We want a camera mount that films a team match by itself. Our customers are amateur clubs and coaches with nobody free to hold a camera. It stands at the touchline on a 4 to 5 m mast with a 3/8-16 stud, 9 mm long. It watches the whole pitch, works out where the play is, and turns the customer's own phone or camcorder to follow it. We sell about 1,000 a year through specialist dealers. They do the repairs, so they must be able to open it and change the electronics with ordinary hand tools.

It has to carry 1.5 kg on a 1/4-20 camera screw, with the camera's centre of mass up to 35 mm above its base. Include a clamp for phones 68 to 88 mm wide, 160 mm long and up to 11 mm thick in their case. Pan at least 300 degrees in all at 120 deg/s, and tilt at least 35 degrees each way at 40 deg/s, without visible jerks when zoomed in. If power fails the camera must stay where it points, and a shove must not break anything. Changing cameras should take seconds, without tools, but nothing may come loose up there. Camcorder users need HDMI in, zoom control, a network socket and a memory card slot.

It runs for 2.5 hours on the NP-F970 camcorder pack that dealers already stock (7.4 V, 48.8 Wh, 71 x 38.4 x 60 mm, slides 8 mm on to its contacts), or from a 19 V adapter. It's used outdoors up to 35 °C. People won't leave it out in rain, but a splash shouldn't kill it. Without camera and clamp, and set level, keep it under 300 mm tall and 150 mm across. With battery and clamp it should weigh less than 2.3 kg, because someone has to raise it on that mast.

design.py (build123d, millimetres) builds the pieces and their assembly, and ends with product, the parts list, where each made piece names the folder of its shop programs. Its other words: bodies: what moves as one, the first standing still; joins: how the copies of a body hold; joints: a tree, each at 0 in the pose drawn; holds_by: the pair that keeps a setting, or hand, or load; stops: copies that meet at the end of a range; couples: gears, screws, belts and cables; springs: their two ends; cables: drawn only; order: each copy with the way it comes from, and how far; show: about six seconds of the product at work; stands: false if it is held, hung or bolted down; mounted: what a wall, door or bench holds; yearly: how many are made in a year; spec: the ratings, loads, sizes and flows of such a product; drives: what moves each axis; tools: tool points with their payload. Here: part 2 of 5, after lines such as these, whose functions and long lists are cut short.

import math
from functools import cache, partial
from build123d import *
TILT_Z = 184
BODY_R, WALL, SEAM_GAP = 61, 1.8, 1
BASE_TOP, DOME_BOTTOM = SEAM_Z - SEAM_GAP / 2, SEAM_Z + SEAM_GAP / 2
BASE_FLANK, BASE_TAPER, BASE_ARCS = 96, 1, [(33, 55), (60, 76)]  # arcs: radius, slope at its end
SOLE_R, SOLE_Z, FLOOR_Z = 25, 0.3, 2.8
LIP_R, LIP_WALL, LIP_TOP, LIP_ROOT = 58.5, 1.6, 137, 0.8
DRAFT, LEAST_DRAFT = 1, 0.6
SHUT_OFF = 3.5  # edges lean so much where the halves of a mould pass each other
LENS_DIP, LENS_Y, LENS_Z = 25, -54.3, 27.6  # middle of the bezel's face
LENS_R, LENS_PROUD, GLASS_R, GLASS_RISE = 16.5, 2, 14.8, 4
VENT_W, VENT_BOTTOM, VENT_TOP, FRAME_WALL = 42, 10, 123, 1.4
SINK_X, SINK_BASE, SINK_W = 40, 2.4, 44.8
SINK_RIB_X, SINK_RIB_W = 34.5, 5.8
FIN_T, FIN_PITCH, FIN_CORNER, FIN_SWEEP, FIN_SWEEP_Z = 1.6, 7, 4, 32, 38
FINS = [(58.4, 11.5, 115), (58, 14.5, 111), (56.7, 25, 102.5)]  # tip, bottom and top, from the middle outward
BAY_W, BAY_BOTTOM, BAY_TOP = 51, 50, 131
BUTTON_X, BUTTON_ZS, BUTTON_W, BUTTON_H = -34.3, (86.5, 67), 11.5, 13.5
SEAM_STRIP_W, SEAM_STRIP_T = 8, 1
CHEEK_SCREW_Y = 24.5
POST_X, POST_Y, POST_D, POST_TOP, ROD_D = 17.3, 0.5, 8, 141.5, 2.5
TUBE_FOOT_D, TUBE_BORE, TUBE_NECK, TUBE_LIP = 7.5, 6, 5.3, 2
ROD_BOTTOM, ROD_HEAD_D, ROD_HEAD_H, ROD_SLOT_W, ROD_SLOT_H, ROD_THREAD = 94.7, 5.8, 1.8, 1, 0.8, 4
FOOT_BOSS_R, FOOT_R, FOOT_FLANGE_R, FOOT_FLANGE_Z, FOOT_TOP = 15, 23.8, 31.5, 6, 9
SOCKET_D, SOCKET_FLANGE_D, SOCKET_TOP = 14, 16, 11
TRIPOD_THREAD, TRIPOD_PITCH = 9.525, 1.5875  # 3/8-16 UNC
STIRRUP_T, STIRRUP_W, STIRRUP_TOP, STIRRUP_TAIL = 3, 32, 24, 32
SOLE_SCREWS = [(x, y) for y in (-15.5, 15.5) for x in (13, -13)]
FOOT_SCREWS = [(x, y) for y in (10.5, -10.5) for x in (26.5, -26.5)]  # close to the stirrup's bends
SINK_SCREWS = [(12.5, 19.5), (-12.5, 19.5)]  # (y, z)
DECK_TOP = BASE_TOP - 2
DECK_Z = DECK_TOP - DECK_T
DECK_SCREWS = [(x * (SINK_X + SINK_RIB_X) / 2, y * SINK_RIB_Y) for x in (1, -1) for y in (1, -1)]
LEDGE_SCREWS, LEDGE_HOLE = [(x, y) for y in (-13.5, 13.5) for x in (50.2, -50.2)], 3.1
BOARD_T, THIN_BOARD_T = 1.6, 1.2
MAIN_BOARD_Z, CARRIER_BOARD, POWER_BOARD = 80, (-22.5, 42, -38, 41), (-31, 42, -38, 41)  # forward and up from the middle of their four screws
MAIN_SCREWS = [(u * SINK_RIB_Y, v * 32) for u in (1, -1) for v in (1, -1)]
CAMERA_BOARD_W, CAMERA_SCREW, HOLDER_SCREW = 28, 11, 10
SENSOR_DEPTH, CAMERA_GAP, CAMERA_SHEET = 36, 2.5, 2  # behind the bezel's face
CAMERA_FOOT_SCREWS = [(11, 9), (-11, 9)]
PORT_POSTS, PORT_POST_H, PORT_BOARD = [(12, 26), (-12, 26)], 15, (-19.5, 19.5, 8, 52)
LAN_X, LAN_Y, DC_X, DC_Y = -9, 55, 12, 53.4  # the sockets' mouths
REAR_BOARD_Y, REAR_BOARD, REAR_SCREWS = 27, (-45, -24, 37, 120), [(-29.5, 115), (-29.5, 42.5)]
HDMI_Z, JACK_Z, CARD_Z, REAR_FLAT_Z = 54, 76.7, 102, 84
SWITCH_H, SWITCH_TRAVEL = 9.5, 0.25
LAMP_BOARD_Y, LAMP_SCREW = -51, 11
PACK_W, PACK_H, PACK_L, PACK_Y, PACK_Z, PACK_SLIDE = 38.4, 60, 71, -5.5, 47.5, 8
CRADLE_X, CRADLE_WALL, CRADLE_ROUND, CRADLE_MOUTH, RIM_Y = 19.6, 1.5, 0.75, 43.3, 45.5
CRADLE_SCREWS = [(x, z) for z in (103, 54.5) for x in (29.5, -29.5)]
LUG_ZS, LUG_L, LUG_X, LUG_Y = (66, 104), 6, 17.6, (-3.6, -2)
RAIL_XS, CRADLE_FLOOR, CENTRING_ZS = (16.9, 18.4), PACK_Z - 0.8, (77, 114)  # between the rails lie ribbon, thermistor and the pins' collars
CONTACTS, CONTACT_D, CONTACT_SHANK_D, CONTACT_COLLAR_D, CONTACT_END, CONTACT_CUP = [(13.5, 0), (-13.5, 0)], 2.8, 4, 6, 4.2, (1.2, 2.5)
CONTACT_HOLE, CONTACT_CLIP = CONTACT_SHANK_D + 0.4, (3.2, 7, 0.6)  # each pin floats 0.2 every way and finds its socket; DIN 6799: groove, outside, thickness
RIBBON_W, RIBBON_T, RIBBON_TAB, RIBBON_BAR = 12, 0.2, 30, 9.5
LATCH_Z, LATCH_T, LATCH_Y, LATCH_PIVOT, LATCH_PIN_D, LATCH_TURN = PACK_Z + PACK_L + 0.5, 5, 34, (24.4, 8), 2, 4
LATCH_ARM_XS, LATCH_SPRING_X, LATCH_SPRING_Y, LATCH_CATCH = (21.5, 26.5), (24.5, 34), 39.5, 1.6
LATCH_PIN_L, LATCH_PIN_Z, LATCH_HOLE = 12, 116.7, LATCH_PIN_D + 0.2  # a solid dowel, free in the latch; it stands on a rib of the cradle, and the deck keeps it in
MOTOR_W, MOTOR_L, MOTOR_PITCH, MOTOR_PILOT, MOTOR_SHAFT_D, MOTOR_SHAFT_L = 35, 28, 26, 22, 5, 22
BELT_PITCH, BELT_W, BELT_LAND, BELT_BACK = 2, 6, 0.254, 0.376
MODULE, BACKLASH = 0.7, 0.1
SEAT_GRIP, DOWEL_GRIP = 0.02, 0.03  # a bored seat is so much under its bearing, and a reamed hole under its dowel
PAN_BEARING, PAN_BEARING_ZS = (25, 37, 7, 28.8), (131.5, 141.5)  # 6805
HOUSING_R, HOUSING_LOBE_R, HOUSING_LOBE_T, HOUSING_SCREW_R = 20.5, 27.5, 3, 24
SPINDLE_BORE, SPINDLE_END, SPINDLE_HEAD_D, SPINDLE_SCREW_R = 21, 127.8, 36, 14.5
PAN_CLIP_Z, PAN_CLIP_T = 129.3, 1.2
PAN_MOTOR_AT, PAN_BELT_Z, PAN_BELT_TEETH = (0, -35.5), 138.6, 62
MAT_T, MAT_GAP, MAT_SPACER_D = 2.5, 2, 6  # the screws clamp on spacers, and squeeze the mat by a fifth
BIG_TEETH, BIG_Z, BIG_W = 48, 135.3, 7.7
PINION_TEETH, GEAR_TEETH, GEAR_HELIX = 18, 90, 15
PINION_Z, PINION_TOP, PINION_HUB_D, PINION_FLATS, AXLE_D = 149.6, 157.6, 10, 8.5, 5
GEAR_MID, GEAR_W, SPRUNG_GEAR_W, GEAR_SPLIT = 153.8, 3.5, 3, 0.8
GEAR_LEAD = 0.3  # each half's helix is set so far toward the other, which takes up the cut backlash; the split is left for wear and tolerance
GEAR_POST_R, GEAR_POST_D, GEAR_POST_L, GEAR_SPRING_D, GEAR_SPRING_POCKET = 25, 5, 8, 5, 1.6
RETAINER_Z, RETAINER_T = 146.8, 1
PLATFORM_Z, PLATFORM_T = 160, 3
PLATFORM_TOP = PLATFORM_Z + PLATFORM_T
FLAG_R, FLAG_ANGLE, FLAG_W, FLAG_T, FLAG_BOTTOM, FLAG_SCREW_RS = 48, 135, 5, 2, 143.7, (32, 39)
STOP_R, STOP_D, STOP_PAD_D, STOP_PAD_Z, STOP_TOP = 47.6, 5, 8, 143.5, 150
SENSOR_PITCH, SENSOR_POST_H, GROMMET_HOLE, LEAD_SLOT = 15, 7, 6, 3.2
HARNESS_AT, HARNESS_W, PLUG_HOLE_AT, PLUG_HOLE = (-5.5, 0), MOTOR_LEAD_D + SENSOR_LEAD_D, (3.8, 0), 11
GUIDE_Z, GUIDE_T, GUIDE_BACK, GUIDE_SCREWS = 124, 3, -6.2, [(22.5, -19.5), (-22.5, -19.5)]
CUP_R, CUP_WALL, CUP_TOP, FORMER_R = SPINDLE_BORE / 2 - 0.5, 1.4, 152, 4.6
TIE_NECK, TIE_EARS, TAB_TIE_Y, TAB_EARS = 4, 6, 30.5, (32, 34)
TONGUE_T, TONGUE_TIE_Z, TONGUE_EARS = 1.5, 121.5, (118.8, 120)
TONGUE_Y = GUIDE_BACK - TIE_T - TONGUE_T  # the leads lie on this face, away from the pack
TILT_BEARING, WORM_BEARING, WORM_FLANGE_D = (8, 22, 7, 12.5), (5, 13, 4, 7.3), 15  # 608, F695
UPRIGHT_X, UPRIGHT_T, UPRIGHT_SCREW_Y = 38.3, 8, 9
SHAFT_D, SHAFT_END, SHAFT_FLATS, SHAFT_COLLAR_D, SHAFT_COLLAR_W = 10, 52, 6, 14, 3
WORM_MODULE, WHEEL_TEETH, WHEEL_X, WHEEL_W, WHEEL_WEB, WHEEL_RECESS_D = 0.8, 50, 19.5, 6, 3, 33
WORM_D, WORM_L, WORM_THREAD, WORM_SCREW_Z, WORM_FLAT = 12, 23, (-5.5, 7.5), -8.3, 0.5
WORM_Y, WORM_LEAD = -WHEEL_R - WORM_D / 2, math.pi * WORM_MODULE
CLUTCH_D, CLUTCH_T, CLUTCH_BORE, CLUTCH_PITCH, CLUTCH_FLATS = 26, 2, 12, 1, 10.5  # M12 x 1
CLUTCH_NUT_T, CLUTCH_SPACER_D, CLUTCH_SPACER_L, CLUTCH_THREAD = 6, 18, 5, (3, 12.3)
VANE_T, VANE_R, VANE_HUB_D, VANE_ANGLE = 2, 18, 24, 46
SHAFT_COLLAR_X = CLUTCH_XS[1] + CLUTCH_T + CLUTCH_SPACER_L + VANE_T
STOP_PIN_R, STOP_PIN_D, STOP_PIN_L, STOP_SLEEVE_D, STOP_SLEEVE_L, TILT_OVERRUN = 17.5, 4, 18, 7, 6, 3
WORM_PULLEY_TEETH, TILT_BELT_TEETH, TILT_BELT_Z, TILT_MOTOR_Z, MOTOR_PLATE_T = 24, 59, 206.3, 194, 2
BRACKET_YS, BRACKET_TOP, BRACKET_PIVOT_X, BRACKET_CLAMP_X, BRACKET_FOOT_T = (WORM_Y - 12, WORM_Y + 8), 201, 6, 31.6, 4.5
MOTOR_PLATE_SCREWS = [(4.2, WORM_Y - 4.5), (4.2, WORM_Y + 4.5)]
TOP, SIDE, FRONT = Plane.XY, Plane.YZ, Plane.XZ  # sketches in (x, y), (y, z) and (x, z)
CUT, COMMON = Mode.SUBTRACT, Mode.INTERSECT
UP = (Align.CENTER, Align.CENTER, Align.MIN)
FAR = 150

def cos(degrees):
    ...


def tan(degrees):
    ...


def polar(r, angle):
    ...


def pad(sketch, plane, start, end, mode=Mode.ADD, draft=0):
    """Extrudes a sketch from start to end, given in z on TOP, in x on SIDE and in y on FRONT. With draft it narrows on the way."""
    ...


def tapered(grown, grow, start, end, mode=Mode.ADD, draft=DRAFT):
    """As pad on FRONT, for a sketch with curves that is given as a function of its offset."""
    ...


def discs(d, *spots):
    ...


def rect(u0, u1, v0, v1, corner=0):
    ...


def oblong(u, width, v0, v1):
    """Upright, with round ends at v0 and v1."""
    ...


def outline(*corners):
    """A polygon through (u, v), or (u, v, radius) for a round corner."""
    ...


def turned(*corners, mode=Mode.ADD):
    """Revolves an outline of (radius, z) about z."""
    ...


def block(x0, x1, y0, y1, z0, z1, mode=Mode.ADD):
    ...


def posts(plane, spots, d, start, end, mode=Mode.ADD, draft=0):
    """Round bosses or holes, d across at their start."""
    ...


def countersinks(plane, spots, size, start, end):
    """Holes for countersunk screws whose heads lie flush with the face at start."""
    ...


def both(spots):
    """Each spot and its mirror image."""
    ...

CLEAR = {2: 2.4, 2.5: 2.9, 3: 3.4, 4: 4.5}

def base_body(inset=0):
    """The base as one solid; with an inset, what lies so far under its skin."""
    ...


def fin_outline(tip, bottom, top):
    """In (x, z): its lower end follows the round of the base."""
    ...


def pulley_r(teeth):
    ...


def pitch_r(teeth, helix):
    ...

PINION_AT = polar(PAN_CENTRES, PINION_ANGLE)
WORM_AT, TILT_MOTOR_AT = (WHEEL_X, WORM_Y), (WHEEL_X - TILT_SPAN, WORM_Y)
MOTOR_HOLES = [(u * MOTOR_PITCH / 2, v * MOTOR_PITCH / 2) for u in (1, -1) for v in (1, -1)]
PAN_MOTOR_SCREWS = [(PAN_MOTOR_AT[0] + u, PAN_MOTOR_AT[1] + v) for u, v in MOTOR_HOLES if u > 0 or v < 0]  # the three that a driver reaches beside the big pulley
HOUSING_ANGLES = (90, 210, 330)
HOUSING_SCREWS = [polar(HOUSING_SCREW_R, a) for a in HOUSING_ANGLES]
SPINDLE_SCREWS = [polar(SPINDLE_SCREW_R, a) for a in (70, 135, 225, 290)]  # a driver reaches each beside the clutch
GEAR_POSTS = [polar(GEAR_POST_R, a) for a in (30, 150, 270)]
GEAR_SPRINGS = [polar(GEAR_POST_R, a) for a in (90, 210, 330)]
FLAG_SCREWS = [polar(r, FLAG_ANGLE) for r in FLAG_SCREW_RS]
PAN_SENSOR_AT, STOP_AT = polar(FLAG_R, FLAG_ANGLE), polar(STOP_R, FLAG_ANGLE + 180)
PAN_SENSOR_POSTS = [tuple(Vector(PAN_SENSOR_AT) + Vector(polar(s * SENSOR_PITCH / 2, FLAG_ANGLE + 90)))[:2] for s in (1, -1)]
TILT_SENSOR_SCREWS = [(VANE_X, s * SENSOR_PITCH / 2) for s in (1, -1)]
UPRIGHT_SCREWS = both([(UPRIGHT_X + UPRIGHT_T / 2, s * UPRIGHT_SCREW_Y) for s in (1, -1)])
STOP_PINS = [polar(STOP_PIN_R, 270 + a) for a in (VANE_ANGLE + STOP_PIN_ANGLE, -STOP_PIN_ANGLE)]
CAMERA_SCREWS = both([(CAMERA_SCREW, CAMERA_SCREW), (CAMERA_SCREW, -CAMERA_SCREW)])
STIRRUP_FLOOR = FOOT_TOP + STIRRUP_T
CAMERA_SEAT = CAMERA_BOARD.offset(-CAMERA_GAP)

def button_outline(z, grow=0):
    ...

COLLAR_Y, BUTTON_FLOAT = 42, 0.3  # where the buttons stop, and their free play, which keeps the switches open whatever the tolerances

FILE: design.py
def make_seam_strip():
    """Foam behind the right joint of the base's shells, from the fin frame up into the lip. It sticks to the rear shell, and its free half lies against the front one."""
    lip, t, low, under = LIP_R - LIP_WALL, SEAM_STRIP_T, VENT_TOP + 2, BASE_TOP - 0.5
    wall = lambda z: BODY_R - WALL / cos(BASE_TAPER) - (BASE_TOP - z) * tan(BASE_TAPER)
    with BuildPart() as p:
        turned((wall(low), low), (wall(under - 2.7), under - 2.7), (lip + 1.9, under - 1.9), (lip, under), (lip, LIP_TOP - 1),
               (lip - t, LIP_TOP - 1), (lip - t, under - 0.4 * t), (wall(under - 2.7) - t, under - 2.7), (wall(low) - t, low))
        block(0, BODY_R, -SEAM_STRIP_W / 2, SEAM_STRIP_W / 2, 0, FAR, COMMON)
    return p.part


def make_button():
    z, back = BUTTON_ZS[0], COLLAR_Y - BUTTON_FLOAT - 1.2
    with BuildPart() as hollow:
        tapered(partial(button_outline, z), -1.2, back, BODY_R)
        add(base_body(1.2), mode=COMMON)
        posts(FRONT, [(BUTTON_X, z)], 3, REAR_BOARD_Y + BOARD_T + SWITCH_H, BODY_R, CUT, draft=-LEAST_DRAFT)
    with BuildPart() as p:
        tapered(partial(button_outline, z), 0.15, back, BODY_R)
        add(base_body(-0.3), mode=COMMON)
        pad(button_outline(z, 1.2) & rect(BUTTON_X - 3.5, 0, 0, FAR), FRONT, back, COLLAR_Y - BUTTON_FLOAT)
        add(hollow.part, mode=CUT)
        posts(FRONT, [(BUTTON_X, z)], 3, REAR_BOARD_Y + BOARD_T + SWITCH_H, back + 1, draft=-LEAST_DRAFT)
    return p.part


# ======================================================================== battery bay
CRADLE_BACK, CRADLE_TOP = PACK_Y - RIBBON_T, PACK_Z + PACK_L - 0.5
CHANNEL_X, CHANNEL_Y = 28.5, LATCH_PIVOT[1] - 3.7
LATCH_ROOMS = [(CHANNEL_X, 0, CHANNEL_Y), (LATCH_SPRING_X[1] - 0.4, 0.4, LATCH_Y)]  # for its arm and its spring: right side, more room all round, closed end


def latch_box(right, grow=0):
    """Across the latch's channel, in (x, z)."""
    low, high, corner = LATCH_Z - 0.05 - grow, LATCH_Z + LATCH_T + 0.15 + grow, CRADLE_ROUND + 0.1 + grow
    return outline((CRADLE_X - 3, low), (right + grow, low, corner), (right + grow, high, corner), (CRADLE_X - 3, high))


def pack_room(grow=0):
    x, floor, corner = CRADLE_X + grow, CRADLE_FLOOR - grow, CRADLE_ROUND + 0.1 + grow
    return outline((-x, FAR), (-x, floor, corner), (x, floor, corner), (x, FAR))


def trough(section, start, draft=0.5, corner=CRADLE_ROUND):
    """From a closed end with round edges to the cradle's mouth."""
    with BuildPart() as p:
        pad(section, FRONT, start, CRADLE_MOUTH, draft=-draft)
        fillet(p.faces().sort_by(Axis.Y)[0].edges(), corner)
    return p.part


def over_cradle():
    """In (y, z): the room over the walls, whose tops rise toward the mouth."""
    return outline((-FAR, CRADLE_TOP), (CRADLE_BACK, CRADLE_TOP), (BODY_R, CRADLE_TOP + (BODY_R - CRADLE_BACK) * tan(SHUT_OFF)), (BODY_R, 2 * FAR), (-FAR, 2 * FAR))


def beside_roof():
    """In (x, y): the room beside the roof of the latch's channel, whose edge draws back toward the mouth."""
    x, spread = CRADLE_X + (CHANNEL_Y - CRADLE_BACK) * tan(0.5), (BODY_R - CHANNEL_Y) * tan(SHUT_OFF)
    return outline((0, CHANNEL_Y), (x, CHANNEL_Y), (x + spread, BODY_R), (-spread, BODY_R))


def lug_window(side, z, grow=0):
    return rect(side * (LUG_X - 0.3 - grow), side * (CRADLE_X + 0.1 + grow), z - 0.3 - grow, z + LUG_L + 0.3 + grow)


def cradle_moulding():
    wall, top, flange = CRADLE_WALL, CRADLE_TOP, CRADLE_MOUTH - CRADLE_WALL
    with BuildPart() as channel:
        add([trough(latch_box(right, grow), end, LEAST_DRAFT) for right, grow, end in LATCH_ROOMS])
        pad(rect(0, LATCH_ARM_XS[0] + 0.3, 0, LATCH_Z + 1.5), FRONT, CHANNEL_Y, LATCH_Y, CUT, draft=LEAST_DRAFT)  # the latch rests against this rib
    with BuildPart() as p:
        add(trough(pack_room(wall), CRADLE_BACK - wall, corner=CRADLE_ROUND + wall))
        pad(over_cradle(), SIDE, -FAR, FAR, CUT)
        pad(rect(-BAY_W / 2 - 1, BAY_W / 2 + 1, BAY_BOTTOM, top), FRONT, flange, CRADLE_MOUTH)
        fillet([p.edges().sort_by_distance((side * (CRADLE_X + wall), flange, MAIN_BOARD_Z)).filter_by_position(Axis.Y, flange - 0.1, flange + 0.1)[0] for side in (1, -1)], CRADLE_ROUND)
        for z in {z for _, z in CRADLE_SCREWS}:
            pad(rect(-CRADLE_SCREWS[0][0] - 3.2, CRADLE_SCREWS[0][0] + 3.2, z - 3.2, z + 3.2, 3), FRONT, flange, CRADLE_MOUTH)
        for z in (HDMI_Z, CARD_Z):  # the rear board's edge bears on these when a plug goes in
            pad(rect(REAR_BOARD[1], -CRADLE_X, z - 0.7, z + 0.7), FRONT, CRADLE_MOUTH, REAR_BOARD_Y - 0.2, draft=0.5)
        add([trough(latch_box(right, grow + wall), end - wall, LEAST_DRAFT, CRADLE_ROUND + wall) for right, grow, end in LATCH_ROOMS])
        x, pin, low, high = CRADLE_X + 1, LATCH_PIVOT[0], LATCH_PIN_Z - 1.7, LATCH_Z - 1
        rib = outline((x, high), (x, low), (x + 1.8, high - 0.3, 1), (pin - 0.2, low), (pin + 0.6, low), (pin + 0.6, high))  # under the latch's pin, with a cove toward the wall
        pad(rib, FRONT, CHANNEL_Y + 1, CRADLE_MOUTH, draft=-0.5)
        add(trough(pack_room(), CRADLE_BACK), mode=CUT)
        pad(rect(-11, 11, CRADLE_FLOOR + 0.05, top - RIBBON_BAR, 1.5), FRONT, CRADLE_BACK + 1, CRADLE_BACK - wall, CUT)
        for side in (1, -1):
            pad(rect(side * RAIL_XS[0], side * RAIL_XS[1], CRADLE_FLOOR - 1, PACK_Z), FRONT, CRADLE_BACK, CRADLE_MOUTH, draft=0.5)
            for z in LUG_ZS:  # lugs that the pack slides behind, with windows to mould them through
                pad(outline(*[(side * x, y) for x, y in ((LUG_X, LUG_Y[0]), (CRADLE_X + 0.5, LUG_Y[0]), (CRADLE_X + 0.5, LUG_Y[1]), (LUG_X + 0.7, LUG_Y[1]), (LUG_X, LUG_Y[1] - 0.7))]), TOP, z, z + LUG_L)
                pad(lug_window(side, z), FRONT, LUG_Y[0], CRADLE_BACK - wall, CUT, draft=-DRAFT)
            for z in CENTRING_ZS:  # ribs that lead the pack between the lugs
                pad(outline(*[(side * x, y) for x, y in ((PACK_W / 2 + 0.05, CRADLE_BACK), (PACK_W / 2 + 0.13, 2), (CRADLE_X + 0.5, 16), (CRADLE_X + 0.5, CRADLE_BACK))]), TOP, z - 0.6, z + 0.6)
        add(channel.part, mode=CUT)
        pad(beside_roof(), TOP, LATCH_Z + LATCH_T / 2, FAR, CUT)
        posts(FRONT, CRADLE_SCREWS, CLEAR[2], CRADLE_MOUTH, CRADLE_MOUTH - wall, CUT)
        posts(TOP, CONTACTS, CONTACT_HOLE, PACK_Z, PACK_Z - CONTACT_END, CUT)
    return p.part


def make_cradle():
    with BuildPart() as p:
        add(cradle_moulding())
        posts(TOP, [LATCH_PIVOT], LATCH_PIN_D, LATCH_PIN_Z, FAR, CUT)
        with Locations((*LATCH_PIVOT, LATCH_PIN_Z - 0.6)):  # the drill's point
            Cone(0, LATCH_PIN_D / 2, 0.6, align=UP, mode=CUT)
    return p.part


def latch_outline():
    (x, end), (inner, outer), toe, seat, y = LATCH_PIVOT, LATCH_ARM_XS, PACK_W / 2 - LATCH_CATCH, LATCH_SPRING_X[0], LATCH_SPRING_Y
    arm = [(inner, LATCH_Y + 2), (inner, LATCH_Y - 1), (x - 2.4, end - 2.6, 2.2), (x + 2.4, end - 2.6, 2.2), (outer, LATCH_Y + 1)]
    notch = [(seat + 4, LATCH_Y + 1), (seat + 4, y - 2.2), (seat, y - 2.2), (seat, y + 2.2), (seat + 4, y + 2.2), (seat + 4, CRADLE_MOUTH)]
    tab = [(22.7, RIM_Y - 0.5), (22.7, 52, 1), (CRADLE_X + 0.2, 52, 1), (CRADLE_X + 0.2, 48), (toe, y + 0.5), (toe, LATCH_Y + 2)]
    return outline(*arm, *notch, *tab)


def make_latch():
    """It swings on a pin, and its toe lies over the pack. A thumb presses the tab aside; so does the pack, on a slope of 15 degrees, as it goes in."""
    with BuildPart() as p:
        pad(latch_outline() - discs(LATCH_HOLE, LATCH_PIVOT), TOP, 0, LATCH_T)
    return p.part


CONTACT_COLLAR = (CRADLE_FLOOR - PACK_Z - 0.05, -0.15)
CONTACT_GROOVE = (CONTACT_COLLAR[0] - CRADLE_WALL - 0.25 - CONTACT_CLIP[2], CONTACT_COLLAR[0] - CRADLE_WALL - 0.2)


def make_contact_pin():
    """Its lead is soldered into the cup first. It floats in the cradle's floor: the pack pushes it on to its collar, and a clip holds it when the pack is drawn."""
    r, shank, collar, groove, end = CONTACT_D / 2, CONTACT_SHANK_D / 2, CONTACT_COLLAR_D / 2, CONTACT_CLIP[0] / 2, -CONTACT_END
    (under, over), (low, high) = CONTACT_COLLAR, CONTACT_GROOVE
    with BuildPart() as p:
        turned((0, end), (shank - 0.3, end), (shank, end + 0.3), (shank, low), (groove, low), (groove, high), (shank, high), (shank, under), (collar, under), (collar, over), (r, over), (r, 5.4), (r - 0.5, 6), (0, 6))
        posts(TOP, [(0, 0)], CONTACT_CUP[0], end, end + CONTACT_CUP[1], CUT)
    return p.part


def coil(outer, wire, length):
    with BuildPart() as p:
        pad(discs(outer) - discs(outer - 2 * wire), TOP, 0, length)
    return p.part


# outside diameter, wire, fitted length
LATCH_SPRING = (4, 0.4, LATCH_SPRING_X[1] - LATCH_SPRING_X[0])
GEAR_SPRING = (GEAR_SPRING_D, 0.4, GEAR_MID - GEAR_SPLIT / 2 - SPRUNG_GEAR_W + GEAR_SPRING_POCKET - RETAINER_Z - RETAINER_T)
HOLDER_SPRING = (4.8, 0.5, POST_TOP - TUBE_LIP - ROD_BOTTOM - ROD_HEAD_H)


def make_latch_spring():
    return coil(*LATCH_SPRING)


# ======================================================================== chassis but for the fins
def make_foot():
    r = SOCKET_D / 2
    with BuildPart() as p:
        turned((r, 0), (FOOT_BOSS_R - 0.5, 0), (FOOT_BOSS_R, 0.5), (FOOT_BOSS_R, FLOOR_Z), (FOOT_R, FLOOR_Z), (FOOT_R, FOOT_FLANGE_Z), (FOOT_FLANGE_R, FOOT_FLANGE_Z),
               (FOOT_FLANGE_R, FOOT_TOP - 0.5), (FOOT_FLANGE_R - 0.5, FOOT_TOP), (r + 0.5, FOOT_TOP), (r, FOOT_TOP - 0.5))
        posts(TOP, SOLE_SCREWS + FOOT_SCREWS + CAMERA_FOOT_SCREWS, 3, FOOT_TOP, 0, CUT)
    return p.part


def make_tripod_socket():
    """3/8-16 UNC. Its knurl is pressed into the foot, and its flange centres the stirrup."""
    r, bore = SOCKET_D / 2 + 0.025, TRIPOD_THREAD / 2
    with BuildPart() as p:
        turned((bore, 0.2), (r - 0.3, 0.2), (r, 1), (r, FOOT_TOP), (SOCKET_FLANGE_D / 2, FOOT_TOP), (SOCKET_FLANGE_D / 2, SOCKET_TOP), (bore, SOCKET_TOP))
    return p.part


def make_stirrup():
    """Joins the foot to both heat sinks."""
    x, w = SINK_X - SINK_BASE, STIRRUP_W / 2
    with BuildPart() as p:
        pad(outline((-x, STIRRUP_TOP), (-x, FOOT_TOP, 2 * STIRRUP_T), (x, FOOT_TOP, 2 * STIRRUP_T), (x, STIRRUP_TOP), (x - STIRRUP_T, STIRRUP_TOP), (x - STIRRUP_T, STIRRUP_FLOOR, STIRRUP_T),
                    (STIRRUP_T - x, STIRRUP_FLOOR, STIRRUP_T), (STIRRUP_T - x, STIRRUP_TOP)), FRONT, -w, w)
        pad(outline((-w, 0), (w, 0), (w, STIRRUP_TAIL, 4), (-w, STIRRUP_TAIL, 4)), TOP, FOOT_TOP, STIRRUP_FLOOR)
        posts(TOP, [(0, 0)], SOCKET_FLANGE_D + 0.3, FOOT_TOP, STIRRUP_FLOOR, CUT)
        countersinks(TOP, FOOT_SCREWS, 3, STIRRUP_FLOOR, FOOT_TOP)
        countersinks(TOP, PORT_POSTS, 3, FOOT_TOP, STIRRUP_FLOOR)
        posts(TOP, CAMERA_FOOT_SCREWS, CLEAR[3], FOOT_TOP, STIRRUP_FLOOR, CUT)
        posts(SIDE, SINK_SCREWS, 3, -x, x, CUT)
    return p.part


def sink_section():
    """Corners of the extrusion in (x, y), before its fins are cut to length."""
    back, edge, rib = SINK_X - SINK_BASE, SINK_W / 2, SINK_W / 2 - SINK_RIB_W
    corners = [(SINK_X, edge), (SINK_RIB_X, edge), (SINK_RIB_X, rib), (back, rib), (back, -rib), (SINK_RIB_X, -rib), (SINK_RIB_X, -edge), (SINK_X, -edge)]
    for k in range(1 - len(FINS), len(FINS)):
        y, tip = k * FIN_PITCH, FINS[abs(k)][0]
        corners += [(SINK_X, y - FIN_T / 2), (tip, y - FIN_T / 2), (tip, y + FIN_T / 2), (SINK_X, y + FIN_T / 2)]
    return corners


SINK_BOTTOM, SINK_TAP = VENT_BOTTOM - FRAME_WALL, 7


def sink_outline():
    return oblong(0, SINK_W, SINK_BOTTOM, 2 * FAR) & rect(-FAR, FAR, 0, DECK_Z)


def make_heat_sink():
    with BuildPart() as p:
        pad(outline(*sink_section()[:8]), TOP, SINK_BOTTOM, DECK_Z)
        pad(sink_outline(), SIDE, 0, FAR, COMMON)
        for k in range(1 - len(FINS), len(FINS)):
            pad(fin_outline(*FINS[abs(k)]), FRONT, k * FIN_PITCH - FIN_T / 2, k * FIN_PITCH + FIN_T / 2)
        countersinks(SIDE, SINK_SCREWS, 3, SINK_X, SINK_RIB_X)
        posts(SIDE, [(u, MAIN_BOARD_Z + v) for u, v in MAIN_SCREWS], 2.5, SINK_X, SINK_RIB_X, CUT)
        tapped(TOP, DECK_SCREWS[:2], 3, DECK_Z, DECK_Z - SINK_TAP)
    return p.part


def tapped(plane, spots, size, start, end):
    """Blind threads, with the drilled hole that runs on under them."""
    posts(plane, spots, size, start, end, CUT)
    posts(plane, spots, size - PITCH[size], end, end + math.copysign(3 * PITCH[size], end - start), CUT)


PITCH = {2: 0.4, 2.5: 0.45, 3: 0.5, 4: 0.7}


def slots(spots, d, play):
    """Along x."""
    with BuildSketch() as s:
        with Locations(*spots):
            SlotCenterToCenter(play, d)
    return s.sketch


def deck_outline():
    return outline((55, 18, 3), (42, 24, 3), (14, 40, 12), (-23, 40, 3), (-28, 46, 3), (-46, 29, 3), (-44, 23, 2), (-55, 18, 3), (-55, -18, 3), (-42, -24, 5), (-33, -38, 5),
                   (-18, -54, 4), (18, -54, 4), (42, -38, 5), (42, -24, 3), (55, -18, 3))


AXLE_SPIGOT_D = 6


def sensor_keyhole():
    """The pan sensor's lead, with its plug on, comes in from the deck's edge, and a slit grommet shuts it in."""
    return Rot(0, 0, FLAG_ANGLE) * (discs(GROMMET_HOLE, (FLAG_R, 0)) + rect(FLAG_R, BODY_R, -LEAD_SLOT / 2, LEAD_SLOT / 2))


def make_deck():
    with BuildPart() as p:
        pad(deck_outline() - sensor_keyhole() - slots([PAN_MOTOR_AT], MOTOR_PILOT + 0.4, 1.5) - slots(PAN_MOTOR_SCREWS, CLEAR[3], 1.5), TOP, DECK_Z, DECK_TOP)
        posts(TOP, [(0, 0)], 2 * HOUSING_R + 0.2, DECK_Z, DECK_TOP, CUT)
        posts(TOP, [PINION_AT], AXLE_SPIGOT_D, DECK_Z, DECK_TOP, CUT)
        posts(TOP, DECK_SCREWS + [STOP_AT], CLEAR[3], DECK_Z, DECK_TOP, CUT)
        countersinks(TOP, HOUSING_SCREWS, 3, DECK_Z, DECK_TOP)
        posts(TOP, GUIDE_SCREWS, 3, DECK_Z, DECK_TOP, CUT)
        posts(TOP, LEDGE_SCREWS, 2.5, DECK_Z, DECK_TOP, CUT)
        posts(TOP, PAN_SENSOR_POSTS, 2, DECK_Z, DECK_TOP, CUT)
    return p.part


def guide_slot(grow=0):
    """The leads are laid in here from the front."""
    with BuildPart() as p:
        pad(rect(-TIE_EARS / 2 - grow, TIE_EARS / 2 + grow, 0, 2 * FAR), FRONT, TONGUE_Y + TONGUE_T, -BODY_R, draft=-DRAFT)
    return p.part


def make_lead_guide():
    """Its cup lines the turning spindle, and the leads' coil lies round the former in it. They leave by a slot, and are tied on a tongue that shields them from the pack."""
    floor, lean, back = SPINDLE_END + CUP_WALL, (CUP_TOP - SPINDLE_END) * tan(LEAST_DRAFT), TONGUE_Y + TONGUE_T
    sleeve, hollow, top = CUP_R - CUP_WALL, FORMER_R - CUP_WALL, GUIDE_Z + GUIDE_T
    x, y = GUIDE_SCREWS[0]
    half = [(14, GUIDE_BACK, 6), (x + 3.7, y + 4, 4), (x + 3.7, y - 3.7, 3.5), (x - 3.7, y - 3.7, 3.5), (x - 3.7, y + 3, 2), (12, -12.5, 4)]
    with BuildPart() as p:
        pad(outline(*half, *[(-u, v, r) for u, v, r in half[::-1]]), TOP, GUIDE_Z, top)
        posts(TOP, GUIDE_SCREWS, 6.4, top, DECK_Z)
        posts(TOP, GUIDE_SCREWS, CLEAR[3], GUIDE_Z, DECK_Z, CUT)
        pad(discs(2 * CUP_R) & rect(-FAR, FAR, -FAR, GUIDE_BACK), TOP, top, SPINDLE_END)
        turned((hollow, SPINDLE_END), (CUP_R, SPINDLE_END), (CUP_R - lean, CUP_TOP), (sleeve + lean, CUP_TOP), (sleeve, floor), (FORMER_R, floor), (FORMER_R - lean, CUP_TOP, 2), (0, CUP_TOP),
               (0, CUP_TOP - CUP_WALL), (hollow - lean, CUP_TOP - CUP_WALL, 0.6))
        add(guide_slot(), mode=CUT)
        pad(outline((back, top), (TONGUE_Y, GUIDE_Z), (TONGUE_Y, TONGUE_EARS[1]), (back, TONGUE_EARS[1])), SIDE, -TIE_NECK / 2, TIE_NECK / 2)
        block(-TIE_EARS / 2, TIE_EARS / 2, TONGUE_Y, back, *TONGUE_EARS)
    return p.part


CAMERA_BRACKET_W, CAMERA_BRACKET_TAIL, CAMERA_BRACKET_TOP, CAMERA_WINDOW = 30, 14, 15, (-12.5, 12.5, -7.5, 7.5)


def make_camera_bracket():
    t, w = CAMERA_SHEET, CAMERA_BRACKET_W / 2

    def corners(plane, floor):
        tip = plane.from_local_coords((0, CAMERA_BRACKET_TOP))
        return (tip.Y, tip.Z), (tip.Y + (tip.Z - floor) * tan(LENS_DIP), floor), (CAMERA_BRACKET_TAIL, floor)

    under, over = corners(CAMERA_SEAT, STIRRUP_FLOOR), corners(CAMERA_SEAT.offset(-t), STIRRUP_FLOOR + t)
    with BuildPart() as p:
        pad(outline(under[0], (*under[1], 2 * t), under[2], over[2], (*over[1], t), over[0]), SIDE, -w, w)
        pad(rect(*CAMERA_WINDOW, 2), CAMERA_SEAT, 0, -t, CUT)
        posts(CAMERA_SEAT, CAMERA_SCREWS, 2, 0, -t, CUT)
        posts(TOP, CAMERA_FOOT_SCREWS, CLEAR[3], STIRRUP_FLOOR, STIRRUP_FLOOR + t, CUT)
    return p.part


GASKET_D, GASKET_BORE, GASKET_T, GASKET_SQUEEZE = 41, 32, 3, 0.9


COLLAR_T = 2


def make_gasket_collar():
    """Bonded on the barrel once it is focused, it holds the gasket against the panel."""
    with BuildPart() as p:
        pad(discs(GASKET_D) - discs(2 * LENS_R + 0.2), TOP, 0, COLLAR_T)
    return p.part


def make_lens_gasket():
    with BuildPart() as p:
        pad(discs(GASKET_D) - discs(GASKET_BORE), TOP, 0, GASKET_T)
    return p.part


# ======================================================================== boards
# outline (u0, u1, v0, v1), thickness, screws and their holes
BOARDS = {
    "carrier": (CARRIER_BOARD, BOARD_T, MAIN_SCREWS, 2.7),
    "power": (POWER_BOARD, BOARD_T, MAIN_SCREWS, 2.7),
    "camera": ((-CAMERA_BOARD_W / 2, CAMERA_BOARD_W / 2) * 2, THIN_BOARD_T, CAMERA_SCREWS + both([(HOLDER_SCREW, 0)]), 2.2),
    "port": (PORT_BOARD, BOARD_T, PORT_POSTS, 3.2),
    "rear": ((-REAR_BOARD[1], -REAR_BOARD[0], *REAR_BOARD[2:]), BOARD_T, [(-x, z) for x, z in REAR_SCREWS], 2.7),
    "lamp": ((-LAMP_SCREW - 3.5, LAMP_SCREW + 3.5, -7, 9), THIN_BOARD_T, both([(LAMP_SCREW, 0)]), 2.7),
}
# the mouth of each plug on its board, and the way that it faces there; None: away from the board. A plug's length is free before each mouth
PLUGS = {
    "carrier": {"link": (30, -12, None), "lan": (32, -37, (0, -1)), "camera": (8, -29, (0, -1)), "rear": (-3, REAR_FLAT_Z - MAIN_BOARD_Z, (1, 0)), "antenna": (34, 14, None)},
    "power": {"link": (31, -13, None), "dc": (33, -37, (0, -1)), "battery": (7, -38, (0, -1)), "lamp": (34, -2, None), "pan motor": (34, 13, (0, 1)), "tilt motor": (8, 26, (0, 1)),
              "tilt sensor": (-4.6, 29, (0, 1)), "pan sensor": (33, 35, (0, 1))},
    "camera": {"camera": (0, 4.5, (0, 1))},
    "port": {"dc": (11, 9, (0, -1)), "lan": (-9, 9, (0, -1))},
    "rear": {"rear": (26, REAR_FLAT_Z, (-1, 0))},
    "lamp": {"lamp": (0, 8.3, (0, 1))},
}


SOCKET_PEGS = {"port": (3.25, [(LAN_X + side * 5.7, LAN_Y - 10.95) for side in (1, -1)]), "rear": (1.5, [(u, JACK_Z) for u in (35.5, 42.5)]), "power": (3, [(7, -33.35)])}


def bare_board(name):
    edges, thickness, screws, hole = BOARDS[name]
    peg, pegs = SOCKET_PEGS.get(name, (0, []))
    with BuildPart() as p:
        pad(rect(*edges, 1) - discs(hole, *screws), TOP, 0, thickness)
        posts(TOP, pegs, peg, 0, thickness, CUT)
    return p.part


def make_carrier_board():
    return bare_board("carrier")


def make_power_board():
    return bare_board("power")


def make_camera_board():
    return bare_board("camera")


def make_port_board():
    return bare_board("port")


def make_rear_board():
    return bare_board("rear")


def make_lamp_board():
    return bare_board("lamp")

# ======================================================================== teeth
def involute_teeth(teeth, r, pressure, root, tip, thick):
    """Teeth that are so thick at the pitch radius r, one of them on +x."""
    base = r * math.cos(pressure)
    involute = lambda a: math.tan(a) - a
    half = lambda at: math.degrees(thick / 2 / r + involute(pressure) - involute(math.acos(min(base / at, 1))))
    start, step = max(base, root), 360 / teeth
    with BuildSketch() as s:
        edges = []
        for k in range(teeth):
            rise, fall = ([(*polar(at, k * step + side * half(at)), 0) for at in (start, (root + tip) / 2, tip)] for side in (-1, 1))
            floor = [(*polar(root, k * step + a), 0) for a in (half(start), step - half(start))]
            run = [fall[0], *(floor if start > root else []), (*polar(start, (k + 1) * step - half(start)), 0)]
            edges += [Edge.make_three_point_arc(*rise), Edge.make_line(rise[2], fall[2]), Edge.make_three_point_arc(*fall[::-1]), *map(Edge.make_line, run, run[1:])]
        add(Face(Wire(edges)))
    return s.sketch


def gear_outline(teeth, helix):
    """Teeth of 20 degrees for the pan gears."""
    r = pitch_r(teeth, helix)
    return involute_teeth(teeth, r, math.atan(tan(20) / cos(helix)), r - 1.25 * MODULE, r + MODULE, math.pi * r / teeth - BACKLASH)


def toothed(teeth, helix, z0, z1, middle):
    """A helical gear (right-handed if helix > 0) from z0 to z1, with a tooth on +x at the height middle."""
    twist = math.degrees(tan(helix) / pitch_r(teeth, helix))
    face = Pos(0, 0, z0) * Rot(0, 0, twist * (z0 - middle)) * gear_outline(teeth, helix).face()
    return Solid.extrude_linear_with_rotation(face, (0, 0, z0), (0, 0, z1 - z0), twist * (z1 - z0))


def pulley_outline(teeth):
    """GT2, with a groove on +x."""
    r = pulley_r(teeth) - BELT_LAND
    groove = outline((0.3, 0.7), (-0.75, 0.56, 0.5), (-0.75, -0.56, 0.5), (0.3, -0.7))
    with BuildSketch() as s:
        Circle(r)
        with PolarLocations(r, teeth):
            add(groove, mode=CUT)
    return s.sketch


def flatted(d, flats):
    return discs(d) & rect(-d, d, -flats / 2, flats / 2)


def clutch_bore():
    return Rot(0, 0, 90) * flatted(CLUTCH_BORE + 0.15, CLUTCH_FLATS + 0.1)


# ======================================================================== pan joint
PAN_BORE, PAN_OUTER, PAN_WIDE, PAN_RING = PAN_BEARING
HOUSING_TOP = PAN_BEARING_ZS[1] + PAN_WIDE


def lobes():
    with BuildSketch() as s:
        Circle(HOUSING_R + 0.5)
        for angle in HOUSING_ANGLES:
            add(Rot(0, 0, angle) * rect(0, HOUSING_LOBE_R, -3.5, 3.5, 3.4))
        fillet([v for v in s.vertices() if abs(Vector(v).length - HOUSING_R - 0.5) < 0.01 and abs(v.Y) > 1], 3.2)
    return s.sketch


def make_pan_housing():
    seat, low, high = (PAN_OUTER - SEAT_GRIP) / 2, PAN_BEARING_ZS[0] + PAN_WIDE, PAN_BEARING_ZS[1]
    with BuildPart() as p:
        pad(lobes(), TOP, DECK_TOP, DECK_TOP + HOUSING_LOBE_T)
        turned((0, DECK_Z), (HOUSING_R - 0.4, DECK_Z), (HOUSING_R, DECK_Z + 0.4), (HOUSING_R, HOUSING_TOP), (0, HOUSING_TOP))
        turned((0, DECK_Z), (seat + 0.5, DECK_Z), (seat, DECK_Z + 0.5), (seat, low), (seat - 1.2, low), (seat - 1.2, high), (seat, high), (seat, HOUSING_TOP - 0.5), (seat + 0.5, HOUSING_TOP), (0, HOUSING_TOP), mode=CUT)
        posts(TOP, HOUSING_SCREWS, 3, DECK_TOP, DECK_TOP + HOUSING_LOBE_T, CUT)
    return p.part


PAN_GROOVE_D, PAN_GROOVE_W, SPINDLE_TAP = 23.9, 1.3, 6  # DIN 471


def make_spindle():
    """Both inner rings slide on it, and are bonded while the wave washer preloads them."""
    r, bore, head, neck = PAN_BORE / 2 - 0.015, SPINDLE_BORE / 2, SPINDLE_HEAD_D / 2, HOUSING_TOP + 1.5
    with BuildPart() as p:
        turned((bore, SPINDLE_END + 0.5), (bore + 0.5, SPINDLE_END), (r - 0.5, SPINDLE_END), (r, SPINDLE_END + 0.5), (r, PAN_CLIP_Z), (PAN_GROOVE_D / 2, PAN_CLIP_Z), (PAN_GROOVE_D / 2, PAN_CLIP_Z + PAN_GROOVE_W),
               (r, PAN_CLIP_Z + PAN_GROOVE_W), (r, HOUSING_TOP), (PAN_RING / 2 - 0.2, HOUSING_TOP), (PAN_RING / 2 - 0.2, neck), (head - 0.03, neck), (head - 0.03, PLATFORM_Z - 0.5), (head - 0.53, PLATFORM_Z),
               (bore + 0.5, PLATFORM_Z), (bore, PLATFORM_Z - 0.5))
        tapped(TOP, SPINDLE_SCREWS, 3, PLATFORM_Z, PLATFORM_Z - SPINDLE_TAP)
    return p.part


FIXED_GEAR_Z, SPRUNG_GEAR_Z = GEAR_MID + GEAR_SPLIT / 2, GEAR_MID - GEAR_SPLIT / 2 - SPRUNG_GEAR_W
GEAR_HUB_R, GEAR_POST_TOP = 29, RETAINER_Z + RETAINER_T + GEAR_POST_L


def make_fixed_gear():
    with BuildPart() as p:
        add(toothed(GEAR_TEETH, GEAR_HELIX, FIXED_GEAR_Z, FIXED_GEAR_Z + GEAR_W, GEAR_MID - GEAR_LEAD))
        posts(TOP, [(0, 0)], 2 * GEAR_HUB_R, FIXED_GEAR_Z + GEAR_W, PLATFORM_Z)
        posts(TOP, [(0, 0)], SPINDLE_HEAD_D, FIXED_GEAR_Z, PLATFORM_Z, CUT)
        posts(TOP, GEAR_POSTS, CLEAR[2.5], FIXED_GEAR_Z, PLATFORM_Z, CUT)
        posts(TOP, GEAR_POSTS, GEAR_POST_D, FIXED_GEAR_Z, GEAR_POST_TOP, CUT)
    return p.part


def make_sprung_gear():
    """Slides on three posts. Springs push it along the axis until both halves grip the pinion."""
    with BuildPart() as p:
        add(toothed(GEAR_TEETH, GEAR_HELIX, SPRUNG_GEAR_Z, SPRUNG_GEAR_Z + SPRUNG_GEAR_W, GEAR_MID + GEAR_LEAD))
        posts(TOP, [(0, 0)], SPINDLE_HEAD_D + 1, SPRUNG_GEAR_Z, GEAR_MID, CUT)
        posts(TOP, GEAR_POSTS, GEAR_POST_D + 0.1, SPRUNG_GEAR_Z, GEAR_MID, CUT)
        posts(TOP, GEAR_SPRINGS, GEAR_SPRING_D + 0.5, SPRUNG_GEAR_Z, SPRUNG_GEAR_Z + GEAR_SPRING_POCKET, CUT)
    return p.part


def make_gear_spring():
    return coil(*GEAR_SPRING)


def make_retainer():
    with BuildPart() as p:
        pad(discs(2 * GEAR_POST_R + 7) - discs(2 * GEAR_POST_R - 7) - discs(CLEAR[2.5], *GEAR_POSTS), TOP, 0, RETAINER_T)
    return p.part


def make_pinion():
    with BuildPart() as p:
        posts(TOP, [(0, 0)], PINION_HUB_D, BIG_Z, PINION_Z)
        for side in (1, -1):
            block(-PINION_HUB_D, PINION_HUB_D, side * PINION_FLATS / 2, side * PINION_HUB_D, BIG_Z, BIG_Z + BIG_W, CUT)
        add(toothed(PINION_TEETH, -GEAR_HELIX, PINION_Z, PINION_TOP, GEAR_MID))
        posts(TOP, [(0, 0)], AXLE_D, BIG_Z, PINION_TOP, CUT)
    return p.part


BIG_WEB, BIG_HUB_R = 2, 7


def make_big_pulley():
    rim = pulley_r(BIG_TEETH) - 2.6
    with BuildPart() as p:
        pad(pulley_outline(BIG_TEETH), TOP, 0, BIG_W)
        turned((BIG_HUB_R, BIG_WEB, BIG_WEB / 2), (rim, BIG_WEB, BIG_WEB / 2), (rim + 0.1, BIG_W), (BIG_HUB_R - 0.1, BIG_W), mode=CUT)
        pad(flatted(PINION_HUB_D - 0.1, PINION_FLATS - 0.1), TOP, 0, BIG_W, CUT)
    return p.part


AXLE_CLIP = (3.2, 7, 0.6)  # DIN 6799: groove, outside, thickness
AXLE_CLIP_Z, AXLE_TAP = PINION_TOP + 0.15, 5


def make_axle():
    r, spigot, groove, top = AXLE_D / 2 - 0.02, AXLE_SPIGOT_D / 2 - 0.01, AXLE_CLIP[0] / 2, PLATFORM_Z - 0.6
    with BuildPart() as p:
        turned((0, DECK_Z + 0.2), (spigot - 0.3, DECK_Z + 0.2), (spigot, DECK_Z + 0.5), (spigot, DECK_TOP), (4.5, DECK_TOP), (4.5, BIG_Z - 0.05), (r, BIG_Z - 0.05), (r, AXLE_CLIP_Z), (groove, AXLE_CLIP_Z),
               (groove, AXLE_CLIP_Z + AXLE_CLIP[2] + 0.05), (r, AXLE_CLIP_Z + AXLE_CLIP[2] + 0.05), (r, top - 0.3), (r - 0.3, top), (0, top))
        tapped(TOP, [(0, 0)], 3, DECK_Z + 0.2, DECK_Z + 0.2 + AXLE_TAP)
    return p.part


def make_motor_mat():
    with BuildPart() as p:
        pad(rect(-MOTOR_W / 2, MOTOR_W / 2, -MOTOR_W / 2, MOTOR_W / 2, 3) - discs(MOTOR_PILOT + 0.5) - discs(MAT_SPACER_D, *MOTOR_HOLES), TOP, 0, MAT_T)
    return p.part


STOP_TAP = 7


def make_stop_post():
    r = STOP_D / 2
    with BuildPart() as p:
        turned((0, DECK_TOP), (4, DECK_TOP), (4, STOP_PAD_Z), (r, STOP_PAD_Z), (r, STOP_TOP - 0.5), (r - 0.5, STOP_TOP), (0, STOP_TOP))
        tapped(TOP, [(0, 0)], 3, DECK_TOP, DECK_TOP + STOP_TAP)
    return p.part


def make_stop_pad():
    with BuildPart() as p:
        pad(discs(STOP_PAD_D) - discs(STOP_D), TOP, 0, STOP_TOP - STOP_PAD_Z - 0.5)
    return p.part


FLAG_FOOT_W, FLAG_SHOULDER = 12, STOP_TOP + 1


def make_flag():
    """Breaks the beam of the pan sensor, and meets the stop post at both ends of the travel."""
    t, r, root = FLAG_T, FLAG_R - FLAG_T / 2, FLAG_SCREW_RS[0] - 4
    with BuildPart() as p:
        pad(outline((root, PLATFORM_TOP), (r, PLATFORM_TOP, t), (r, FLAG_SHOULDER), (r + t, FLAG_SHOULDER), (r + t, PLATFORM_TOP + t, 2 * t), (root, PLATFORM_TOP + t)), FRONT, -FLAG_FOOT_W / 2, FLAG_FOOT_W / 2)
        block(r, r + t, -FLAG_W / 2, FLAG_W / 2, FLAG_BOTTOM, FLAG_SHOULDER)
        posts(TOP, [(x, 0) for x in FLAG_SCREW_RS], CLEAR[2.5], PLATFORM_TOP, PLATFORM_TOP + t, CUT)
    return p.part


def platform_outline():
    x = UPRIGHT_X + UPRIGHT_T + 0.4
    edge = outline((x, 15, 3), (28, 20, 8), (10, 27, 10), (-17.5, 26.5, 4), (-26.5, 35.5, 2), (-35.5, 26.5, 2), (-26.5, 17.5, 3), (-x, 15, 3), (-x, -15, 3), (-24, -17, 8), (-4, -35, 6), (36, -35, 5), (38, -17, 3), (x, -15, 3))
    tab = rect(-TIE_NECK / 2, TIE_NECK / 2, 0, TAB_EARS[0]) + rect(-TIE_EARS / 2, TIE_EARS / 2, *TAB_EARS, 0.5)  # the head's leads are tied on it
    return edge + Pos(HARNESS_AT[0], 0) * tab


def wheel_slot():
    return rect(WHEEL_X - WHEEL_W / 2 - 0.7, WHEEL_X + WHEEL_W / 2 + 0.7, -7.5, 7.5, 1.5)


def harness_keyhole():
    """The plugs go down its wide end, and the leads' grommet sits in the narrow one."""
    return discs(PLUG_HOLE, PLUG_HOLE_AT) + discs(GROMMET_HOLE, HARNESS_AT) + rect(HARNESS_AT[0], PLUG_HOLE_AT[0], -LEAD_SLOT / 2, LEAD_SLOT / 2)


def make_platform():
    with BuildPart() as p:
        pad(platform_outline() - harness_keyhole() - wheel_slot(), TOP, PLATFORM_Z, PLATFORM_TOP)
        posts(TOP, SPINDLE_SCREWS, CLEAR[3], PLATFORM_Z, PLATFORM_TOP, CUT)
        countersinks(TOP, UPRIGHT_SCREWS + [(BRACKET_PIVOT_X, WORM_Y)], 3, PLATFORM_Z, PLATFORM_TOP)
        posts(TOP, [(BRACKET_CLAMP_X, WORM_Y)], 3, PLATFORM_Z, PLATFORM_TOP, CUT)
        posts(TOP, GEAR_POSTS + FLAG_SCREWS, 2.5, PLATFORM_Z, PLATFORM_TOP, CUT)
        posts(TOP, TILT_SENSOR_SCREWS, 2, PLATFORM_Z, PLATFORM_TOP, CUT)
    return p.part


# ======================================================================== tilt joint
# Pieces on the tilt axis are built along z, with the heights that they have along x.
TILT_BORE, TILT_OUTER, TILT_WIDE, _ = TILT_BEARING
UPRIGHT_FOOT, UPRIGHT_TAP, UPRIGHT_LIP_D = PLATFORM_TOP - TILT_Z, 7, 19


def upright_outline():
    x = CHEEK_SCREW_Y + 4
    return outline((13.5, UPRIGHT_FOOT), (13.5, -16.5, 4.5), (x, -3.5, 3), (x, 4, 3), (0, 16.5, 14), (-x, 4, 3), (-x, -3.5, 3), (-13.5, -16.5, 4.5), (-13.5, UPRIGHT_FOOT))


def make_upright():
    r = (TILT_OUTER - SEAT_GRIP) / 2
    with BuildPart() as p:
        pad(upright_outline(), TOP, 0, UPRIGHT_T)
        turned((0, 0), (r + 0.4, 0), (r, 0.4), (r, TILT_WIDE), (UPRIGHT_LIP_D / 2, TILT_WIDE), (UPRIGHT_LIP_D / 2, UPRIGHT_T), (0, UPRIGHT_T), mode=CUT)
        posts(TOP, both([(CHEEK_SCREW_Y, 0)]), 3, 0, UPRIGHT_T, CUT)
        posts(TOP, STOP_PINS, STOP_PIN_D - DOWEL_GRIP, 0, UPRIGHT_T, CUT)
        tapped(FRONT, both([(UPRIGHT_SCREW_Y, UPRIGHT_T / 2)]), 3, UPRIGHT_FOOT, UPRIGHT_FOOT + UPRIGHT_TAP)
    return p.part


SHAFT_FLAT_X, SHAFT_TAP = UPRIGHT_X + TILT_WIDE, 8
FLATS_CUTTER_D, FLATS_PLAY, HUB_PLAY, FLATS_DEPTH = 3, 0.04, 0.08, 3.6


def shaft_profile():
    """Left journal, shank, the clutch's seat with its thread, the collar that places the vane and takes the clutch's thrust, right journal."""
    r, journal, collar, seat, start = SHAFT_D / 2, TILT_BORE / 2, SHAFT_COLLAR_D / 2, (CLUTCH_BORE - FLATS_PLAY) / 2, CLUTCH_THREAD[0]
    end = [(r, UPRIGHT_X - 0.3), (r - 0.3, UPRIGHT_X), (journal, UPRIGHT_X), (journal, SHAFT_END - 0.4), (journal - 0.4, SHAFT_END), (0, SHAFT_END)]
    return [*[(u, -v) for u, v in end[::-1]], (r, start), (seat, start + seat - r), (seat, SHAFT_COLLAR_X), (collar, SHAFT_COLLAR_X),
            (collar, SHAFT_COLLAR_X + SHAFT_COLLAR_W), (r, SHAFT_COLLAR_X + SHAFT_COLLAR_W), *end]


# across flats, and from where to where along the shaft
SHAFT_FLAT_RUNS = [(SHAFT_FLATS - HUB_PLAY, SHAFT_FLAT_X, SHAFT_END), (SHAFT_FLATS - HUB_PLAY, -SHAFT_FLAT_X, -SHAFT_END), (CLUTCH_FLATS - FLATS_PLAY, SHAFT_COLLAR_X, CLUTCH_THREAD[0])]


def make_tilt_shaft():
    with BuildPart() as p:
        turned(*shaft_profile())
        for flats, start, end in SHAFT_FLAT_RUNS:
            low, high = sorted((start, end))
            for side in (1, -1):
                pad(oblong(side * (flats + FLATS_CUTTER_D) / 2, FLATS_CUTTER_D, low - FLATS_CUTTER_D / 2, high + FLATS_CUTTER_D / 2), FRONT, -FLATS_DEPTH, SHAFT_COLLAR_D, CUT)
        for end in (1, -1):
            tapped(TOP, [(0, 0)], 4, end * SHAFT_END, end * (SHAFT_END - SHAFT_TAP))
    return p.part


def make_clutch_plate():
    with BuildPart() as p:
        pad(discs(CLUTCH_D) - clutch_bore(), TOP, 0, CLUTCH_T)
    return p.part


CLUTCH_SPACER_BORE = CLUTCH_BORE + 0.2


def make_clutch_spacer():
    """Holds the clutch clear of the sensor, and presses the vane on the shaft's collar."""
    with BuildPart() as p:
        pad(discs(CLUTCH_SPACER_D) - discs(CLUTCH_SPACER_BORE), TOP, 0, CLUTCH_SPACER_L)
    return p.part


def make_vane():
    """The leading edge of its sector meets the sensor's beam at level, so the beam tells which way home lies. Each edge meets a padded pin past the travel."""
    with BuildPart() as p:
        with BuildSketch():
            Circle(VANE_R)
            add(outline((0, 0), polar(2 * VANE_R, 270), polar(2 * VANE_R, 270 + VANE_ANGLE)), mode=COMMON)
            Circle(VANE_HUB_D / 2)
            add(clutch_bore(), mode=CUT)
        extrude(amount=VANE_T)
    return p.part


def make_stop_sleeve():
    with BuildPart() as p:
        pad(discs(STOP_SLEEVE_D) - discs(STOP_PIN_D), TOP, 0, STOP_SLEEVE_L)
    return p.part


WORM_BORE, WORM_OUTER, WORM_WIDE, WORM_RING = WORM_BEARING
WORM_TIP, WORM_ROOT, WORM_HUB_D, WORM_NOSE = WORM_D / 2 + WORM_MODULE, WORM_D / 2 - 1.25 * WORM_MODULE, 9.6, WORM_RING / 2 - 0.1
WORM_FLOOR = WORM_LEAD / 2 + BACKLASH / 2 - 2.5 * WORM_MODULE * tan(20)  # width of the groove at its root


def worm_profile(bore):
    end, hub, r = WORM_L / 2, WORM_HUB_D / 2, bore / 2
    return [(r, -end), (WORM_NOSE, -end), (WORM_NOSE, 0.6 - end), (hub, 0.6 - end), (hub, WORM_THREAD[0]), (WORM_TIP, WORM_THREAD[0]), (WORM_TIP, WORM_THREAD[1]), (hub, WORM_THREAD[1]),
            (hub, end - 0.6), (WORM_NOSE, end - 0.6), (WORM_NOSE, end), (WORM_BORE / 2 + 0.3, end), (r, end - 0.3 - (WORM_BORE - bore) / 2)]


def make_worm():
    """One start, right-handed, with a groove on +x at z = 0. A set screw bears on the shaft's flat."""
    flare = (WORM_TIP + 0.2 - WORM_ROOT) * tan(20)
    groove = FRONT * outline((WORM_ROOT, -WORM_FLOOR / 2), (WORM_TIP + 0.2, -WORM_FLOOR / 2 - flare), (WORM_TIP + 0.2, WORM_FLOOR / 2 + flare), (WORM_ROOT, WORM_FLOOR / 2))
    turn = Solid.sweep(groove.face(), Edge.make_helix(WORM_LEAD, WORM_LEAD, WORM_D / 2), is_frenet=True)
    with BuildPart() as p:
        turned(*worm_profile(WORM_BORE))
        for k in range(math.floor(WORM_THREAD[0] / WORM_LEAD) - 1, math.ceil(WORM_THREAD[1] / WORM_LEAD) + 1):
            add(Pos(0, 0, k * WORM_LEAD) * turn, mode=CUT)
        posts(SIDE, [(0, WORM_SCREW_Z)], 3, 0, WORM_D, CUT)
    return p.part


WORM_SHAFT = (-WORM_L / 2 - WORM_WIDE, TILT_MOTOR_Z + MOTOR_SHAFT_L - TILT_Z)
WORM_CLIP, WORM_CLIP_Z = (4, 9, 0.7), WORM_L / 2 + WORM_WIDE  # DIN 6799: groove, outside, thickness
WORM_FLAT_RUNS = [(WORM_SCREW_Z - 2, WORM_SCREW_Z + 2), (WORM_SHAFT[1] - 4, WORM_SHAFT[1])]


def make_worm_shaft():
    """Ground to k5, a light press in both inner rings, down to its clip. The flat for the pulley shows where the hidden one for the worm lies."""
    r, (low, high) = WORM_BORE / 2, WORM_SHAFT
    with BuildPart() as p:
        turned((0, low), (r - 0.3, low), (r, low + 0.3), (r, high - 0.3), (r - 0.3, high), (0, high))
        pad(discs(2 * WORM_BORE) - discs(WORM_CLIP[0]), TOP, WORM_CLIP_Z, WORM_CLIP_Z + WORM_CLIP[2] + 0.05, CUT)
        for run in WORM_FLAT_RUNS:
            block(r - WORM_FLAT, 2 * r, -r, r, *run, CUT)
    return p.part


BRACKET_JAW, BRACKET_TAP, BRACKET_CLAMP_D = WORM_L / 2 + 1, 6, 4.2
BRACKET_SLACK, WORM_SEAT_D = 0.4, WORM_OUTER + 0.03  # the upper bearing is pushed down until the worm has no end play, and both are bonded so
BRACKET_BACK, BRACKET_HEEL, BRACKET_STEP, BRACKET_THROAT, BRACKET_NOSE, BRACKET_TOE = 0.5, 2, 8, WHEEL_X - WORM_FLANGE_D / 2 - 0.4, WHEEL_X + 8, 35.5
BRACKET_GAP = (TILT_Z - BRACKET_JAW, TILT_Z + BRACKET_JAW + BRACKET_SLACK)


def make_worm_bracket():
    """A C round the worm. It swings about the screw under its back to set the mesh, and the screw in its foot locks it."""
    with BuildPart() as p:
        block(BRACKET_BACK, BRACKET_TOE, *BRACKET_YS, PLATFORM_TOP, BRACKET_TOP)
        block(BRACKET_THROAT, FAR, *BRACKET_YS, *BRACKET_GAP, CUT)
        block(BRACKET_NOSE, FAR, *BRACKET_YS, PLATFORM_TOP + BRACKET_FOOT_T, BRACKET_TOP, CUT)
        block(0, BRACKET_STEP, *BRACKET_YS, TILT_MOTOR_Z, BRACKET_TOP, CUT)  # for the motor plate
        block(0, BRACKET_HEEL, *BRACKET_YS, PLATFORM_TOP, PLATFORM_TOP + 1, CUT)  # clears the tip of a gear screw
        posts(TOP, [WORM_AT], WORM_SEAT_D, PLATFORM_TOP, BRACKET_TOP, CUT)
        posts(TOP, [(BRACKET_CLAMP_X, WORM_Y)], BRACKET_CLAMP_D, PLATFORM_TOP, TILT_Z, CUT)
        tapped(TOP, [(BRACKET_PIVOT_X, WORM_Y)], 3, PLATFORM_TOP, PLATFORM_TOP + BRACKET_TAP)
        tapped(TOP, MOTOR_PLATE_SCREWS, 2.5, TILT_MOTOR_Z, TILT_MOTOR_Z - BRACKET_TAP)
    return p.part
